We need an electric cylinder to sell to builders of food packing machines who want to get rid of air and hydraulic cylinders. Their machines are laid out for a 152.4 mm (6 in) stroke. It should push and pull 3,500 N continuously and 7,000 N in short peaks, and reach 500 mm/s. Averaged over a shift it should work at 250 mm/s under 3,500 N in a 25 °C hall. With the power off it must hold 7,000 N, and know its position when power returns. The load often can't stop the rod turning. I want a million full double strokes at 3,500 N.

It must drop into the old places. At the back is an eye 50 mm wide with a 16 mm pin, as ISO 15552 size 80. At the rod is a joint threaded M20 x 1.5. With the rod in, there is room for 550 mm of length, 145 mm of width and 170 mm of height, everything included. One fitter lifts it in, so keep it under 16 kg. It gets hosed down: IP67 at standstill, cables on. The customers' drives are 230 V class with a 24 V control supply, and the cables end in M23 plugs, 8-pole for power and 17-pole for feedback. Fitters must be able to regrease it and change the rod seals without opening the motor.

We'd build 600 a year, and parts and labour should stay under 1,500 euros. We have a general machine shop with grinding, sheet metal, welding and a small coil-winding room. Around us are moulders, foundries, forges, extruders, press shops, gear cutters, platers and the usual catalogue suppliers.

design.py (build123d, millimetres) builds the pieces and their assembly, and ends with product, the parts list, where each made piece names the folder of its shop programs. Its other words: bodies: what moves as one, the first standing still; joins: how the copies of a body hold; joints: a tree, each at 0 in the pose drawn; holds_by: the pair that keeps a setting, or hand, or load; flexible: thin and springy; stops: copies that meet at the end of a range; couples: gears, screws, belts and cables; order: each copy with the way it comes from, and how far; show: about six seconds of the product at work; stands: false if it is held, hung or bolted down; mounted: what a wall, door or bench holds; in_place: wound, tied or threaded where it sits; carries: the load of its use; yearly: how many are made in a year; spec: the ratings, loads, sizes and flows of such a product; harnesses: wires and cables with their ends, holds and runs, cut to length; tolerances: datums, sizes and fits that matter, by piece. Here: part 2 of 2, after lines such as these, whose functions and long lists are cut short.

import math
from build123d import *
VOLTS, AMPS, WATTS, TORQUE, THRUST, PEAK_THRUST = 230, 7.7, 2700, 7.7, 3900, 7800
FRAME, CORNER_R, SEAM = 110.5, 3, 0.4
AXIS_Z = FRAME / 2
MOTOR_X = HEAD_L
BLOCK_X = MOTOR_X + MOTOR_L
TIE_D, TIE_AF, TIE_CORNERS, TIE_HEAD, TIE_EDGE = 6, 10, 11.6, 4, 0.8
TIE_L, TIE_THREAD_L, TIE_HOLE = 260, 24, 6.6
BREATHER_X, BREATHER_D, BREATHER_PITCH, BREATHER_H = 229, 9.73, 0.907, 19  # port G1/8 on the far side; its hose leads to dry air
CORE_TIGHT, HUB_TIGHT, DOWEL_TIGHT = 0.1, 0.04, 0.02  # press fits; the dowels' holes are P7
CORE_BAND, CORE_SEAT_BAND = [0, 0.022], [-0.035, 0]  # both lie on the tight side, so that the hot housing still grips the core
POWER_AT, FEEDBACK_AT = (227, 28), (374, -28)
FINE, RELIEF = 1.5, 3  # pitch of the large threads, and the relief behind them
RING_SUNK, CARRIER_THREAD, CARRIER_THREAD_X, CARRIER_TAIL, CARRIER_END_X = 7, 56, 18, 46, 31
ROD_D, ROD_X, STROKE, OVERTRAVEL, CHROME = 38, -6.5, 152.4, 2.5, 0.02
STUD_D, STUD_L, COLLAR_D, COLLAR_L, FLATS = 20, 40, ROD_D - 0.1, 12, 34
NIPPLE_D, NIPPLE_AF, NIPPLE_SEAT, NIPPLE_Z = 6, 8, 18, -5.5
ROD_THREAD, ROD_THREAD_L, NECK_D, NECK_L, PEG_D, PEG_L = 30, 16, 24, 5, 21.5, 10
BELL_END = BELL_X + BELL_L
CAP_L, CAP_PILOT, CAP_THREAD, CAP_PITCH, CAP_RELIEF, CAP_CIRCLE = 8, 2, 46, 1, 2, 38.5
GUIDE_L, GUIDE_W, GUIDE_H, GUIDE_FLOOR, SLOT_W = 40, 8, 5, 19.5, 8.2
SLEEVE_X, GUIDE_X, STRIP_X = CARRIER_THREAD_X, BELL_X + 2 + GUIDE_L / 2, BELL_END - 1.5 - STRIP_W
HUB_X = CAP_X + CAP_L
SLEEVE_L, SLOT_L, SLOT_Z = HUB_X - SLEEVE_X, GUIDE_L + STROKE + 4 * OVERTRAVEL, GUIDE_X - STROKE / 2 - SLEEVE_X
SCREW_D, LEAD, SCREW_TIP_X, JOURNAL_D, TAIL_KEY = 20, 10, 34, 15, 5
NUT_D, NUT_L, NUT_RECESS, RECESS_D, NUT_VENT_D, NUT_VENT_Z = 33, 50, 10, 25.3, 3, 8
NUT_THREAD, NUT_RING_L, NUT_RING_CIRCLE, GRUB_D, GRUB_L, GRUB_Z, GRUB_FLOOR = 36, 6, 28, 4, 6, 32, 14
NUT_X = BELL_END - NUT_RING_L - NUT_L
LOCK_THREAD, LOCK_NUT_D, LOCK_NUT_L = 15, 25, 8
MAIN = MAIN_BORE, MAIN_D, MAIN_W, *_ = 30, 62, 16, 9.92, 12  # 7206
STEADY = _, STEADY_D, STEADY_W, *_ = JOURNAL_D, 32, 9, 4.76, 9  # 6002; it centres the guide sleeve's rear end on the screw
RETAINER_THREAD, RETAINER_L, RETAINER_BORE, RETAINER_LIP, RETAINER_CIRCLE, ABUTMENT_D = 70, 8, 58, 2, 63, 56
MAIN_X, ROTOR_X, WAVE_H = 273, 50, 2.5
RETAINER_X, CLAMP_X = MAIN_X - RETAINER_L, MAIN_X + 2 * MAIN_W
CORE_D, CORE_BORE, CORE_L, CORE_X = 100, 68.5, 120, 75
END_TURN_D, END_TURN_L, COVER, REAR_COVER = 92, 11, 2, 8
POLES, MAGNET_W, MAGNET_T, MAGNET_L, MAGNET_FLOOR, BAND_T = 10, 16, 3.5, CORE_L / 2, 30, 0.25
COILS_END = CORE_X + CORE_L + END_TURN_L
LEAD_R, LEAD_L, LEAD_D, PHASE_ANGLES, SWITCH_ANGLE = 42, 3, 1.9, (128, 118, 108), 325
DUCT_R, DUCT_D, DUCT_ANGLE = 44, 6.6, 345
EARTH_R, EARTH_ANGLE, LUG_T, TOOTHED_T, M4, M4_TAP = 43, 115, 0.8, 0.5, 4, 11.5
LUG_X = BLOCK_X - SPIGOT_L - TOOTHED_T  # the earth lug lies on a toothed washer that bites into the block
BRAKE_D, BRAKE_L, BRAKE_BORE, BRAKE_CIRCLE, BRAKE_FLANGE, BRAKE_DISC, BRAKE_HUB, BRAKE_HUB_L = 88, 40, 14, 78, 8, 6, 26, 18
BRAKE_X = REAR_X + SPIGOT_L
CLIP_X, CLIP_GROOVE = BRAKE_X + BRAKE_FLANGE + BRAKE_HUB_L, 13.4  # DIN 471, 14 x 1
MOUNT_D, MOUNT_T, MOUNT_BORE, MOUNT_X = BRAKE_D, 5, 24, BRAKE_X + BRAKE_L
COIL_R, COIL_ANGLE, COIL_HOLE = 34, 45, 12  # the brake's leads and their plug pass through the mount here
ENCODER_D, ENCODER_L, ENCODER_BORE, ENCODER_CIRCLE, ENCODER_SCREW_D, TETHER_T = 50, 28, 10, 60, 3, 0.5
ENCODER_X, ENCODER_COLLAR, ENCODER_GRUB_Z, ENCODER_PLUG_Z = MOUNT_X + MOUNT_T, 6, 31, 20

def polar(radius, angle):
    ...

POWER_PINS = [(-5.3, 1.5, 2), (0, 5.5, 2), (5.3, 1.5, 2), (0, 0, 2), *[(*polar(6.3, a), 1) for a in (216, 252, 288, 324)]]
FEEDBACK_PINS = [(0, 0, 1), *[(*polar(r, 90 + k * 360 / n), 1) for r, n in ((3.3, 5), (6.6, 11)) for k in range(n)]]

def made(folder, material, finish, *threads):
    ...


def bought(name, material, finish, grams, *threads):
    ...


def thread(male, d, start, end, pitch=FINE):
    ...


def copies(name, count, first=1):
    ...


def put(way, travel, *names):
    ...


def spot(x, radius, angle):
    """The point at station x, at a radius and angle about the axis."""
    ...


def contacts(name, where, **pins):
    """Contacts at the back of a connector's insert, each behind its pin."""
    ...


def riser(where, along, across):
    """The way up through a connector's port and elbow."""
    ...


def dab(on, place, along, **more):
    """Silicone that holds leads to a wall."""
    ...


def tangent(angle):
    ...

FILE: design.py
AHEAD, BEHIND, ABOVE, BELOW, ASIDE, NEAR = [-1, 0, 0], [1, 0, 0], [0, 0, 1], [0, 0, -1], [0, 1, 0], [0, -1, 0]
ALUMINIUM, STAINLESS, WHITE = "aluminium 6061-T6", "stainless steel 303", "white paint"
BALL_SCREW = f"ball screw 20 x 10 with cylindrical nut {NUT_D} x {NUT_L}, 17 kN, machined to drawing"
MAIN_BEARING = "angular contact bearing 7206, 30 x 62 x 16, 40 deg, sealed, of a matched DB pair with light preload"
FRONT_BEARING, STEADY_BEARING = "thin section bearing 60 x 78 x 10, radial, sealed, 11.4 kN", "deep groove ball bearing 6002-2RS, 15 x 32 x 9"
BRAKE = f"spring-applied servo holding brake 14 N m, 24 V 20 W, bore {BRAKE_BORE}, {BRAKE_D} x {BRAKE_L}, flange"
ENCODER = "multi-turn absolute encoder 50, hollow shaft 10, 1024 sine/cosine cycles, 12 V"
TRAVEL = [-OVERTRAVEL, STROKE + OVERTRAVEL]  # from bumper to bumper

SIGNALS = {"+12V": "red", "0V": "blue", "SIN+": "white", "SIN-": "brown", "COS+": "pink", "COS-": "black", "DATA+": "grey", "DATA-": "green"}
PLUG_X, PLUG_ANGLE = ENCODER_X + 16, 15  # the brake's plug pair lies beside the encoder

# The leads are long enough to be fixed to a connector before it is screwed down. The thermal switch lies in the mains winding, so it uses the power connector.
# The servo drive fuses the phases, and cuts them off when the thermal switch opens. Bare joint faces earth the other housings.
HARNESSES = [
    {"name": "Motor leads", "after": "Thermal switch-1",
     "ends": {**{phase: {"on": "Winding-1", "by": "weld", "at": spot(COILS_END + LEAD_L, LEAD_R, a), "out": BEHIND} for phase, a in zip("UVW", PHASE_ANGLES)},
              "power": contacts("Power connector-1", POWER_AT, **dict(zip("UVW", POWER_PINS)))},
     "holds": {"dab": dab("Motor housing-1", spot(226, 45.5, 85), tangent(85), after="Potting-1")},
     "runs": [*[[phase, length, spot(221, LEAD_R, a), "dab"] for phase, a, length in zip("UVW", PHASE_ANGLES, (47, 40, 32))],
              {"via": ["dab", 150, spot(222, 42, 55), spot(218, 42, 25), spot(226, 42, 10), spot(231, 42, 35), *riser(POWER_AT, 4, 0), "power"], "cover": "sleeve"}],
     "wires": [[phase, f"{phase}.1", f"power.{phase}", f"AWG18 PTFE 600 V {colour}", AMPS] for phase, colour in zip("UVW", ("brown", "black", "blue"))]},
    {"name": "Earth lead", "after": "Earth screw-1",
     "ends": {"stud": {"on": "Earth lock washer-1", "by": "ring M4", "at": spot(LUG_X, EARTH_R, EARTH_ANGLE), "out": [0, *polar(1, EARTH_ANGLE - 97)], "row": AHEAD},
              "power": contacts("Power connector-1", POWER_AT, PE=POWER_PINS[3])},
     "runs": [["stud", 145, spot(239, 41, 70), spot(239, 41, 25), spot(234, 41, 35), *riser(POWER_AT, 1, -4), "power"]],
     "wires": [["PE", "stud.1", "power.PE", "AWG18 PTFE green-yellow"]]},
    {"name": "Thermal switch leads", "after": "@stator",
     "ends": {"switch": {"on": "Thermal switch-1", "by": "lead", "at": spot(COILS_END + REAR_COVER, LEAD_R, SWITCH_ANGLE), "out": BEHIND, "row": tangent(SWITCH_ANGLE), "pitch": 2},
              "power": contacts("Power connector-1", POWER_AT, TS1=POWER_PINS[4], TS2=POWER_PINS[5])},
     "runs": [{"via": ["switch", 145, spot(226, 42, 335), spot(218, 45, 0), spot(222, 45, 30), *riser(POWER_AT, -3, -3), "power"], "cover": "twisted"}],
     "wires": [[f"TS{k}", f"switch.{k}", f"power.TS{k}", "AWG24 PTFE 600 V white", 0.01] for k in (1, 2)]},
    {"name": "Brake loom", "after": "Lead shield-1",
     "ends": {"plug": {"by": "Micro-Fit 2", "mates": "Brake leads.plug", "at": spot(PLUG_X, 38, PLUG_ANGLE), "out": [-v for v in tangent(PLUG_ANGLE)], "row": BEHIND,
                       "fitted_in_place": True, "after": "Encoder set screw-1"},
              "power": contacts("Power connector-1", POWER_AT, F=POWER_PINS[6], G=POWER_PINS[7])},
     "holds": {"tape": {"by": "tape", "on": "Brake body-1", "at": spot(MOUNT_X - 4, BRAKE_D / 2 + 1.4, DUCT_ANGLE), "along": BEHIND, "after": "Encoder mount-1"},
               "rear": dab("Bearing block-1", spot(BRAKE_X - 3, DUCT_R + 2, DUCT_ANGLE), BEHIND),
               "front": dab("Bearing block-1", spot(BLOCK_X - 4, DUCT_R + 2, DUCT_ANGLE), BEHIND)},
     "runs": [{"via": ["plug", 36, spot(ENCODER_X + 8, 45, DUCT_ANGLE), "tape", 40, "rear", 66, "front", 135,
                       spot(234, 44, 335), spot(230, 40, 350), spot(226, 45, 25), *riser(POWER_AT, -2, 4), "power"], "cover": "twisted"}],
     "wires": [["BRAKE+", "plug.1", "power.F", "AWG22 PTFE 600 V red", 0.85], ["BRAKE-", "plug.2", "power.G", "AWG22 PTFE 600 V blue", 0.85]]},
    {"name": "Brake leads", "after": "Encoder set screw-1",
     "ends": {"coil": {"on": "Brake body-1", "by": "lead", "at": spot(MOUNT_X, COIL_R, COIL_ANGLE), "out": BEHIND, "row": tangent(COIL_ANGLE), "pitch": 1.5},
              "plug": {"by": "Micro-Fit 2", "mates": "Brake loom.plug", "at": spot(PLUG_X, 38, PLUG_ANGLE), "out": tangent(PLUG_ANGLE), "row": BEHIND}},
     "runs": [{"via": ["coil", 45, spot(ENCODER_X + 8, 36, 60), "plug"], "cover": "twisted"}],
     "wires": [["BRAKE+", "coil.1", "plug.1", "AWG22 PTFE 600 V red", 0.85], ["BRAKE-", "coil.2", "plug.2", "AWG22 PTFE 600 V blue", 0.85]]},
    {"name": "Encoder leads", "after": "Encoder set screw-1",
     "ends": {"encoder": {"on": "Encoder body-1", "by": "JST GH 8", "at": spot(ENCODER_X + ENCODER_PLUG_Z, ENCODER_D / 2 + 2, 270), "out": BELOW, "row": ASIDE},
              "feedback": contacts("Feedback connector-1", FEEDBACK_AT, **{str(k): pin for k, pin in enumerate(FEEDBACK_PINS[:len(SIGNALS)], 1)})},
     "holds": {"tape": {"by": "tape", "on": "Encoder body-1", "at": spot(381, ENCODER_D / 2 + 1.5, 200), "along": [0, *polar(1, 110)]}},
     "runs": [{"via": ["encoder", 50, spot(379, 38, 245), "tape", 145, spot(386, 38, 160), spot(388, 38, 120), spot(378, 36, 105), *riser(FEEDBACK_AT, 3, 0), "feedback"], "cover": "twisted"}],
     "wires": [[net, f"encoder.{k}", f"feedback.{k}", f"AWG28 PTFE {colour}", 0.06] for k, (net, colour) in enumerate(SIGNALS.items(), 1)]},
]

product = {
    "name": "Heavy duty electric cylinder",
    "yearly": 600,
    "pieces": {
        "Front head": made("front_head", ALUMINIUM, WHITE, thread(False, CARRIER_THREAD, RING_SUNK + 0.5, CARRIER_THREAD_X + 0.5)),
        "Motor housing": made("motor_housing", ALUMINIUM, WHITE),
        "Bearing block": made("bearing_block", ALUMINIUM, WHITE, thread(False, RETAINER_THREAD, RETAINER_X - BLOCK_X, MAIN_X - BLOCK_X)),
        "Rear housing": made("rear_housing", ALUMINIUM, WHITE),
        "Tie bolt": made("tie_bolt", "stainless steel 304", "stainless steel", thread(True, TIE_D, -TIE_L, TIE_THREAD_L - TIE_L, 1)),
        "Seal carrier": made("seal_carrier", STAINLESS, "stainless steel", thread(True, CARRIER_THREAD, RING_SUNK + RELIEF, CARRIER_THREAD_X)),
        "Guide sleeve": made("guide_sleeve", "steel C45", "blackened steel", thread(False, CAP_THREAD, SLEEVE_L - CAP_L + CAP_PILOT + CAP_RELIEF, SLEEVE_L, CAP_PITCH)),
        "Sleeve cap": made("sleeve_cap", "steel C45", "blackened steel", thread(True, CAP_THREAD, CAP_PILOT, CAP_L, CAP_PITCH)),
        "Bearing retainer": made("bearing_retainer", "steel C45", "blackened steel", thread(True, RETAINER_THREAD, 0, RETAINER_L)),
        "Lead shield": made("lead_shield", "filament-wound GRP", "green plastic"),
        "Encoder mount": made("encoder_mount", ALUMINIUM, "aluminium"),
        "Rod end": made("rod_end", STAINLESS, "stainless steel", thread(True, ROD_THREAD, RELIEF, ROD_THREAD_L), thread(True, STUD_D, -COLLAR_L - STUD_L, -COLLAR_L - RELIEF)),
        "Thrust tube": made("thrust_tube", "steel C45", "chrome", thread(False, ROD_THREAD, 0, ROD_THREAD_L), thread(False, NUT_THREAD, NUT_X + NUT_L - ROD_X, BELL_END - ROD_X)),
        "Nut ring": made("nut_ring", "steel C45", "blackened steel", thread(True, NUT_THREAD, 0, NUT_RING_L)),
        "Inner tube": made("inner_tube", "mild steel S235", "blackened steel"),
        "Guide key": made("guide_key", "bronze CuSn12", "bronze"),
        "Bumper": made("bumper", "rubber PU", "yellow rubber"),
        "Rotor": made("rotor", "structural steel S355", "steel"),
        "Hub": made("hub", "alloy steel 42CrMo4", "steel"),
        "Magnet band": made("magnet_band", "insulation winding", "green plastic"),
        "Clamp washer": made("clamp_washer", "alloy steel 42CrMo4", "steel"),
        "Stator core": made("stator_core", "electrical steel M270-35A", "grey steel"),
        "Winding": made("winding", "copper winding", "copper"),
        "Potting": made("potting", "cast epoxy", "black plastic"),
        "Thermal switch": bought("thermal switch for windings, opens at 100 C, 250 V 2.5 A, in a 2.5 kV sleeve, with leads", "PPS", "white plastic", 2),  # it guards seals, encoder and magnets too
        "Magnet": bought("magnet NdFeB N42SH, loaf section, 60 x 16 x 3.5", "magnet NdFeB", "nickel", 23),
        "Ball screw": bought(BALL_SCREW, "bearing steel", "bright steel", 660, thread(True, SCREW_D, SCREW_TIP_X - HUB_X, -STEADY_W, LEAD),
                             thread(True, LOCK_THREAD, CLAMP_X - HUB_X, CLIP_X - BRAKE_HUB_L - HUB_X, 1)),
        "Ball nut": bought(BALL_SCREW, "bearing steel", "grey steel", 190, thread(False, SCREW_D, NUT_RECESS, NUT_L, LEAD)),
        "Main bearing outer": bought(MAIN_BEARING, "bearing steel 100Cr6", "ground steel", 90),
        "Main bearing inner": bought(MAIN_BEARING, "bearing steel 100Cr6", "ground steel", 110),
        "Front bearing outer": bought(FRONT_BEARING, "bearing steel", "ground steel", 49),
        "Front bearing inner": bought(FRONT_BEARING, "bearing steel", "ground steel", 55),
        "Steady bearing outer": bought(STEADY_BEARING, "bearing steel", "ground steel", 17),
        "Steady bearing inner": bought(STEADY_BEARING, "bearing steel", "ground steel", 14),
        "Wave spring": bought("wave spring washer for bearing 61812, 77 x 70 x 0.8, free height 5, 100 N", "spring steel", "bright steel", 5),
        "Lock nut": bought("precision lock nut M15 x 1, 25 x 8, radial screws", "alloy steel 42CrMo4", "blackened steel", 19, thread(False, LOCK_THREAD, 0, LOCK_NUT_L, 1)),
        "Parallel key": bought("parallel key DIN6885 A 5 x 5 x 16, steel C45", "steel C45", "bright steel", 3),
        "Dowel": {"bought": "ISO2338 4x8"},
        "Circlip": {**bought("shaft circlip DIN 471 14 x 1, groove 13.4 x 1.1", "spring steel", "blackened spring steel", 0.65), "flexible": True},
        "Brake body": bought(BRAKE, "mild steel S235", "zinc steel", 1250),
        "Brake rotor": bought(BRAKE, "steel hub, disc with linings", "black linings", 110),
        "Encoder body": bought(ENCODER, "aluminium", "aluminium", 130),
        "Encoder shaft": bought(ENCODER, "stainless steel", "steel", 35, {"male": False, "d": ENCODER_SCREW_D, "pitch": 0.5,
                                "from": [0, ENCODER_BORE / 2, ENCODER_GRUB_Z], "to": [0, ENCODER_BORE / 2 + 6, ENCODER_GRUB_Z]}),
        "Rod bush": bought("wrapped composite bush 38 x 42 x 20", "mild steel strip with sintered bronze and PTFE lining", "tin-plated steel", 37),
        "Guide strip": {**bought("piston guide strip 10 x 1.5, PTFE with bronze, cut for bore 44", "PTFE", "brown plastic", 6), "flexible": True},
        "Rod seal": bought("low-friction pneumatic rod seal 38 x 46 x 4.5, HNBR u-cup, greased for life, 1 m/s", "rubber HNBR", "black rubber", 2),  # lips outward, against water
        "Wiper": bought("snap-in pneumatic rod wiper 38 x 46 x 4/5.5, polyurethane, 1 m/s", "rubber PU", "#d8d8d8 plastic", 2),
        "Breather": bought("all-metal push-in elbow G1/8 for hose 8, FKM seals, 150 C", "brass", "nickel", 22, thread(True, BREATHER_D, -6, 0, BREATHER_PITCH)),
        "Grease nipple": bought("grease nipple M6, DIN 71412 A head, straight, 8 across flats", "stainless steel", "stainless steel", 3, thread(True, NIPPLE_D, -5.5, 0, 1)),
        "Power connector": bought("angled M23 power socket, 8 pins, 630 V 28 A, IP67", "zinc shell, PA insert, brass pins", "#e6e6e6 paint", 95),
        "Feedback connector": bought("angled M23 signal socket, 17 pins, 125 V 3.6 A, IP67", "zinc shell, PA insert, brass pins", "#e6e6e6 paint", 95),
        "Spigot O-ring": {"bought": "ORING 97x2"},
        "Carrier O-ring": {"bought": "ORING 68x2"},
        "Tube O-ring": {"bought": "ORING 22x1.5"},
        "Connector O-ring": {"bought": "ORING 19x1.5"},
        "Rear screw": {"bought": "ISO4762 M8x100", "finish": "stainless steel"},
        "Brake screw": {"bought": "ISO4762 M4x55"},
        "Encoder screw": {"bought": "ISO4762 M3x5"},
        "Key screw": {"bought": "ISO4762 M2.5x5"},
        "Earth screw": {"bought": "ISO4762 M4x10", "finish": "zinc steel"},
        "Earth lock washer": bought("serrated lock washer M4, DIN 6798 A, 4.3 x 8 x 0.5", "spring steel", "zinc steel", 0.1),
        "Connector screw": {"bought": "ISO4762 M3x8", "finish": "stainless steel"},
        "Encoder set screw": {"bought": "ISO4026 M3x6"},
        "Grease plug": {"bought": "ISO4026 M5x6"},
        "Nut set screw": {"bought": "ISO4026 M4x6"},
    },
    "bodies": {
        "frame": [],
        "rotor": ["Rotor-1", "Hub-1", *copies("Magnet", 2 * POLES), "Magnet band-1", "Ball screw-1", *copies("Parallel key", 2), "Clamp washer-1", "Lock nut-1",
                  *copies("Main bearing inner", 2), "Front bearing inner-1", "Steady bearing inner-1", *copies("Dowel", 2),
                  "Brake rotor-1", "Circlip-1", "Encoder shaft-1", "Encoder set screw-1"],
        "rod": ["Thrust tube-1", "Ball nut-1", "Nut ring-1", "Nut set screw-1", "Inner tube-1", "Tube O-ring-1", "Rod end-1", "Grease nipple-1", "Grease plug-1",
                "Bumper-1", "Guide strip-1", *copies("Guide key", 2), *copies("Key screw", 4)],
    },
    "joins": [
        ["Stator core-1", "Motor housing-1", "press"],  # shrunk into the heated housing
        ["Hub-1", "Rotor-1", "press"], *[[name, "Hub-1", "press"] for name in copies("Dowel", 2)], ["Rod bush-1", "Seal carrier-1", "press"],
        ["Front bearing inner-1", "Rotor-1", "press"], *[[name, "Hub-1", "press"] for name in copies("Main bearing inner", 2)],
        ["Lead shield-1", "Bearing block-1", "glue"], ["Inner tube-1", "Rod end-1", "glue"],
        # Threadlocker, which also seals the rod end and its plug; the brake, encoder and connector screws get it too
        ["Rod end-1", "Thrust tube-1", "glue"], ["Grease plug-1", "Rod end-1", "glue"], ["Seal carrier-1", "Front head-1", "glue"], ["Bearing retainer-1", "Bearing block-1", "glue"],
        *[[name, "Thrust tube-1", "glue"] for name in ("Nut ring-1", "Nut set screw-1", *copies("Key screw", 4))],
        ["Sleeve cap-1", "Guide sleeve-1", "glue"], ["Encoder set screw-1", "Encoder shaft-1", "glue"],
        ["Bumper-1", "Thrust tube-1", "glue"], ["Bumper-2", "Sleeve cap-1", "glue"],
        # The potting resin makes the next four bonds
        ["Winding-1", "Stator core-1", "glue"], ["Potting-1", "Winding-1", "glue"], ["Potting-1", "Motor housing-1", "glue"],
        ["Thermal switch-1", "Potting-1", "glue"],
        *[[name, other, "glue"] for name in copies("Magnet", 2 * POLES) for other in ("Rotor-1", "Magnet band-1")],
    ],
    "joints": [
        {"name": "motor", "type": "hinge", "on": "frame", "moves": "rotor", "at": [MAIN_X + MAIN_W, 0, AXIS_Z], "axis": BEHIND, "range": [end / LEAD * 360 for end in TRAVEL],
         "holds_by": ["Brake body-1", "Brake rotor-1"]},
        {"name": "stroke", "type": "slide", "on": "frame", "moves": "rod", "at": [CARRIER_END_X, 0, AXIS_Z], "axis": AHEAD, "range": TRAVEL},
    ],
    "couples": [{"follows": "stroke", "drive": "motor", "ratio": LEAD / 360, "between": ["Ball nut-1", "Ball screw-1"]}],
    "stops": [{"joint": "stroke", "at": TRAVEL[0], "between": ["Thrust tube-1", "Bumper-2"]}, {"joint": "stroke", "at": TRAVEL[1], "between": ["Bumper-1", "Rod bush-1"]}],
    "order": [
        {"group": "stator", "steps": [
            {"put": ["Stator core-1"]}, {"put": ["Winding-1"], "in_place": "wound"}, put(BEHIND, 15, "Thermal switch-1"),
            put(BEHIND, 180, "Motor housing-1"), {"put": ["Potting-1"], "in_place": "poured"}]},
        {"group": "rotor", "steps": [
            {"put": ["Hub-1"]}, put(AHEAD, 15, "Rotor-1"), put(ASIDE, 12, "Dowel-1"), put(NEAR, 12, "Dowel-2"),
            put(BEHIND, 240, *copies("Magnet", POLES)), put(BEHIND, 180, *copies("Magnet", POLES, POLES + 1)),
            {"put": ["Magnet band-1"], "in_place": "wound"}]},
        {"group": "head", "steps": [{"put": ["Front head-1"]}, put(BEHIND, 20, "Wave spring-1"), put(BEHIND, 10, "Spigot O-ring-1")]},
        {"group": "rod end", "steps": [
            {"put": ["Rod end-1"]}, put(BEHIND, 10, "Grease plug-1"), put(BEHIND, 15, "Inner tube-1"), put(BEHIND, 10, "Tube O-ring-1")]},
        {"group": "cap", "steps": [{"put": ["Sleeve cap-1"]}, put(AHEAD, 5, "Bumper-2")]},
        # Nut ring and rod end are tightened on the bench, with the tube held by its key seats
        {"group": "drive", "steps": [
            {"put": ["Ball screw-1", "Ball nut-1"]}, put(AHEAD, 215, "Thrust tube-1"), put(ABOVE, 10, "Nut set screw-1"), put(BEHIND, 160, "Nut ring-1"),
            put(AHEAD, 205, "@rod end"), put(AHEAD, 255, "Bumper-1"), put(BEHIND, 165, "Guide strip-1"), put(AHEAD, 325, "Guide sleeve-1"),
            put(ASIDE, 15, "Guide key-1"), put(ASIDE, 15, *copies("Key screw", 2)), put(NEAR, 15, "Guide key-2"), put(NEAR, 15, *copies("Key screw", 2, 3)),
            put(BEHIND, 150, "@cap"), put(BEHIND, 145, "Steady bearing outer-1", "Steady bearing inner-1"), put(ASIDE, 20, "Parallel key-1")]},
        {"group": "gland", "steps": [
            {"put": ["Seal carrier-1"]}, put(BEHIND, 25, "Rod bush-1"), put(AHEAD, 20, "Rod seal-1"), put(AHEAD, 10, "Wiper-1"), put(BEHIND, 35, "Carrier O-ring-1")]},
        {"put": ["Bearing block-1"]},
        put(AHEAD, 65, "Main bearing outer-2", "Main bearing inner-2"), put(AHEAD, 50, "Main bearing outer-1", "Main bearing inner-1"),
        put(AHEAD, 35, "Bearing retainer-1"), put(AHEAD, 5, "Earth lock washer-1"), put(AHEAD, 15, "Earth screw-1"), put(AHEAD, 10, "Spigot O-ring-2"), put(BEHIND, 10, "Spigot O-ring-3"),
        put(AHEAD, 25, "Lead shield-1"), put(AHEAD, 95, "@rotor"),
        # A mandrel in the rotor and guide rods in the tie bolt holes keep stator and magnets apart until the head is on
        put(AHEAD, 205, "@stator"), put(AHEAD, 25, "Front bearing outer-1", "Front bearing inner-1"), put(AHEAD, 25, "@head"), put(AHEAD, 270, *copies("Tie bolt", 4)),
        put(AHEAD, 395, "@drive"), put(AHEAD, 95, "@gland"), put(ABOVE, 10, "Grease nipple-1"), put(BEHIND, 95, "Clamp washer-1"), put(BEHIND, 90, "Lock nut-1"),
        put(ASIDE, 10, "Parallel key-2"), put(BEHIND, 85, "Brake body-1", "Brake rotor-1"), put(BEHIND, 55, "Circlip-1"), put(BEHIND, 45, "Encoder mount-1"), put(BEHIND, 60, *copies("Brake screw", 3)),
        put(BEHIND, 40, "Encoder body-1", "Encoder shaft-1"), put(BEHIND, 40, *copies("Encoder screw", 2)), put(ABOVE, 10, "Encoder set screw-1"),
        put(BEHIND, 90, "Rear housing-1"), put(BEHIND, 120, *copies("Rear screw", 4)),
        put(ABOVE, 10, *copies("Connector O-ring", 2)), put(ABOVE, 10, "Power connector-1", "Feedback connector-1"),
        put(ABOVE, 50, *copies("Connector screw", 8)), put(ASIDE, 10, "Breather-1"),
    ],
    "show": [{"move": {"motor": STROKE / LEAD * 360}, "seconds": 3}, {"move": {"motor": 0}, "seconds": 3}],
    "harnesses": HARNESSES,
    "tolerances": {"Motor housing": {"features": [{"at": [CORE_D / 2, 0, CORE_X + CORE_L / 2 - MOTOR_X], "size": CORE_SEAT_BAND}]},
                   "Stator core": {"features": [{"at": [(CORE_D + CORE_TIGHT) / 2, 0, CORE_L / 2], "size": CORE_BAND}]}},
    "carries": [{"on": ["Rod end-1"], "newtons": THRUST, "way": BEHIND}],
    "spec": {
        "mates": [["Rod end-1", "rod thread M20x1.5"], ["Rear housing-1", "ISO clevis 80"]],
        "work": [{"drive": "motor", "by": "motor", "out": "stroke", "travel": STROKE, "newtons": THRUST, "rated": TORQUE * 1000}],
        "loads": [{"on": "Rod end-1", "newtons": PEAK_THRUST, "way": way} for way in (AHEAD, BEHIND)],
        "volts": VOLTS, "watts": WATTS, "ip": 67, "size": [504, FRAME + BREATHER_H, 151.5],  # sealed with both plugs mated and the breather's hose on
        "flows": [*[{"of": "grease", "bar": 10, "in": spot(ROD_X + NIPPLE_Z, NIPPLE_SEAT / 2, 90), "out": out}
                    for out in (spot(GUIDE_X, GRUB_FLOOR + 1, 90), spot(GUIDE_X, GUIDE_FLOOR + 2, 0))],
                  {"of": "air", "bar": 0.1, "in": spot(SCREW_TIP_X - 4, 0, 0), "out": spot(BREATHER_X, FRAME / 2, 0)}],
    },
    "stands": False,
    "mounted": ["Rear housing-1"],
}
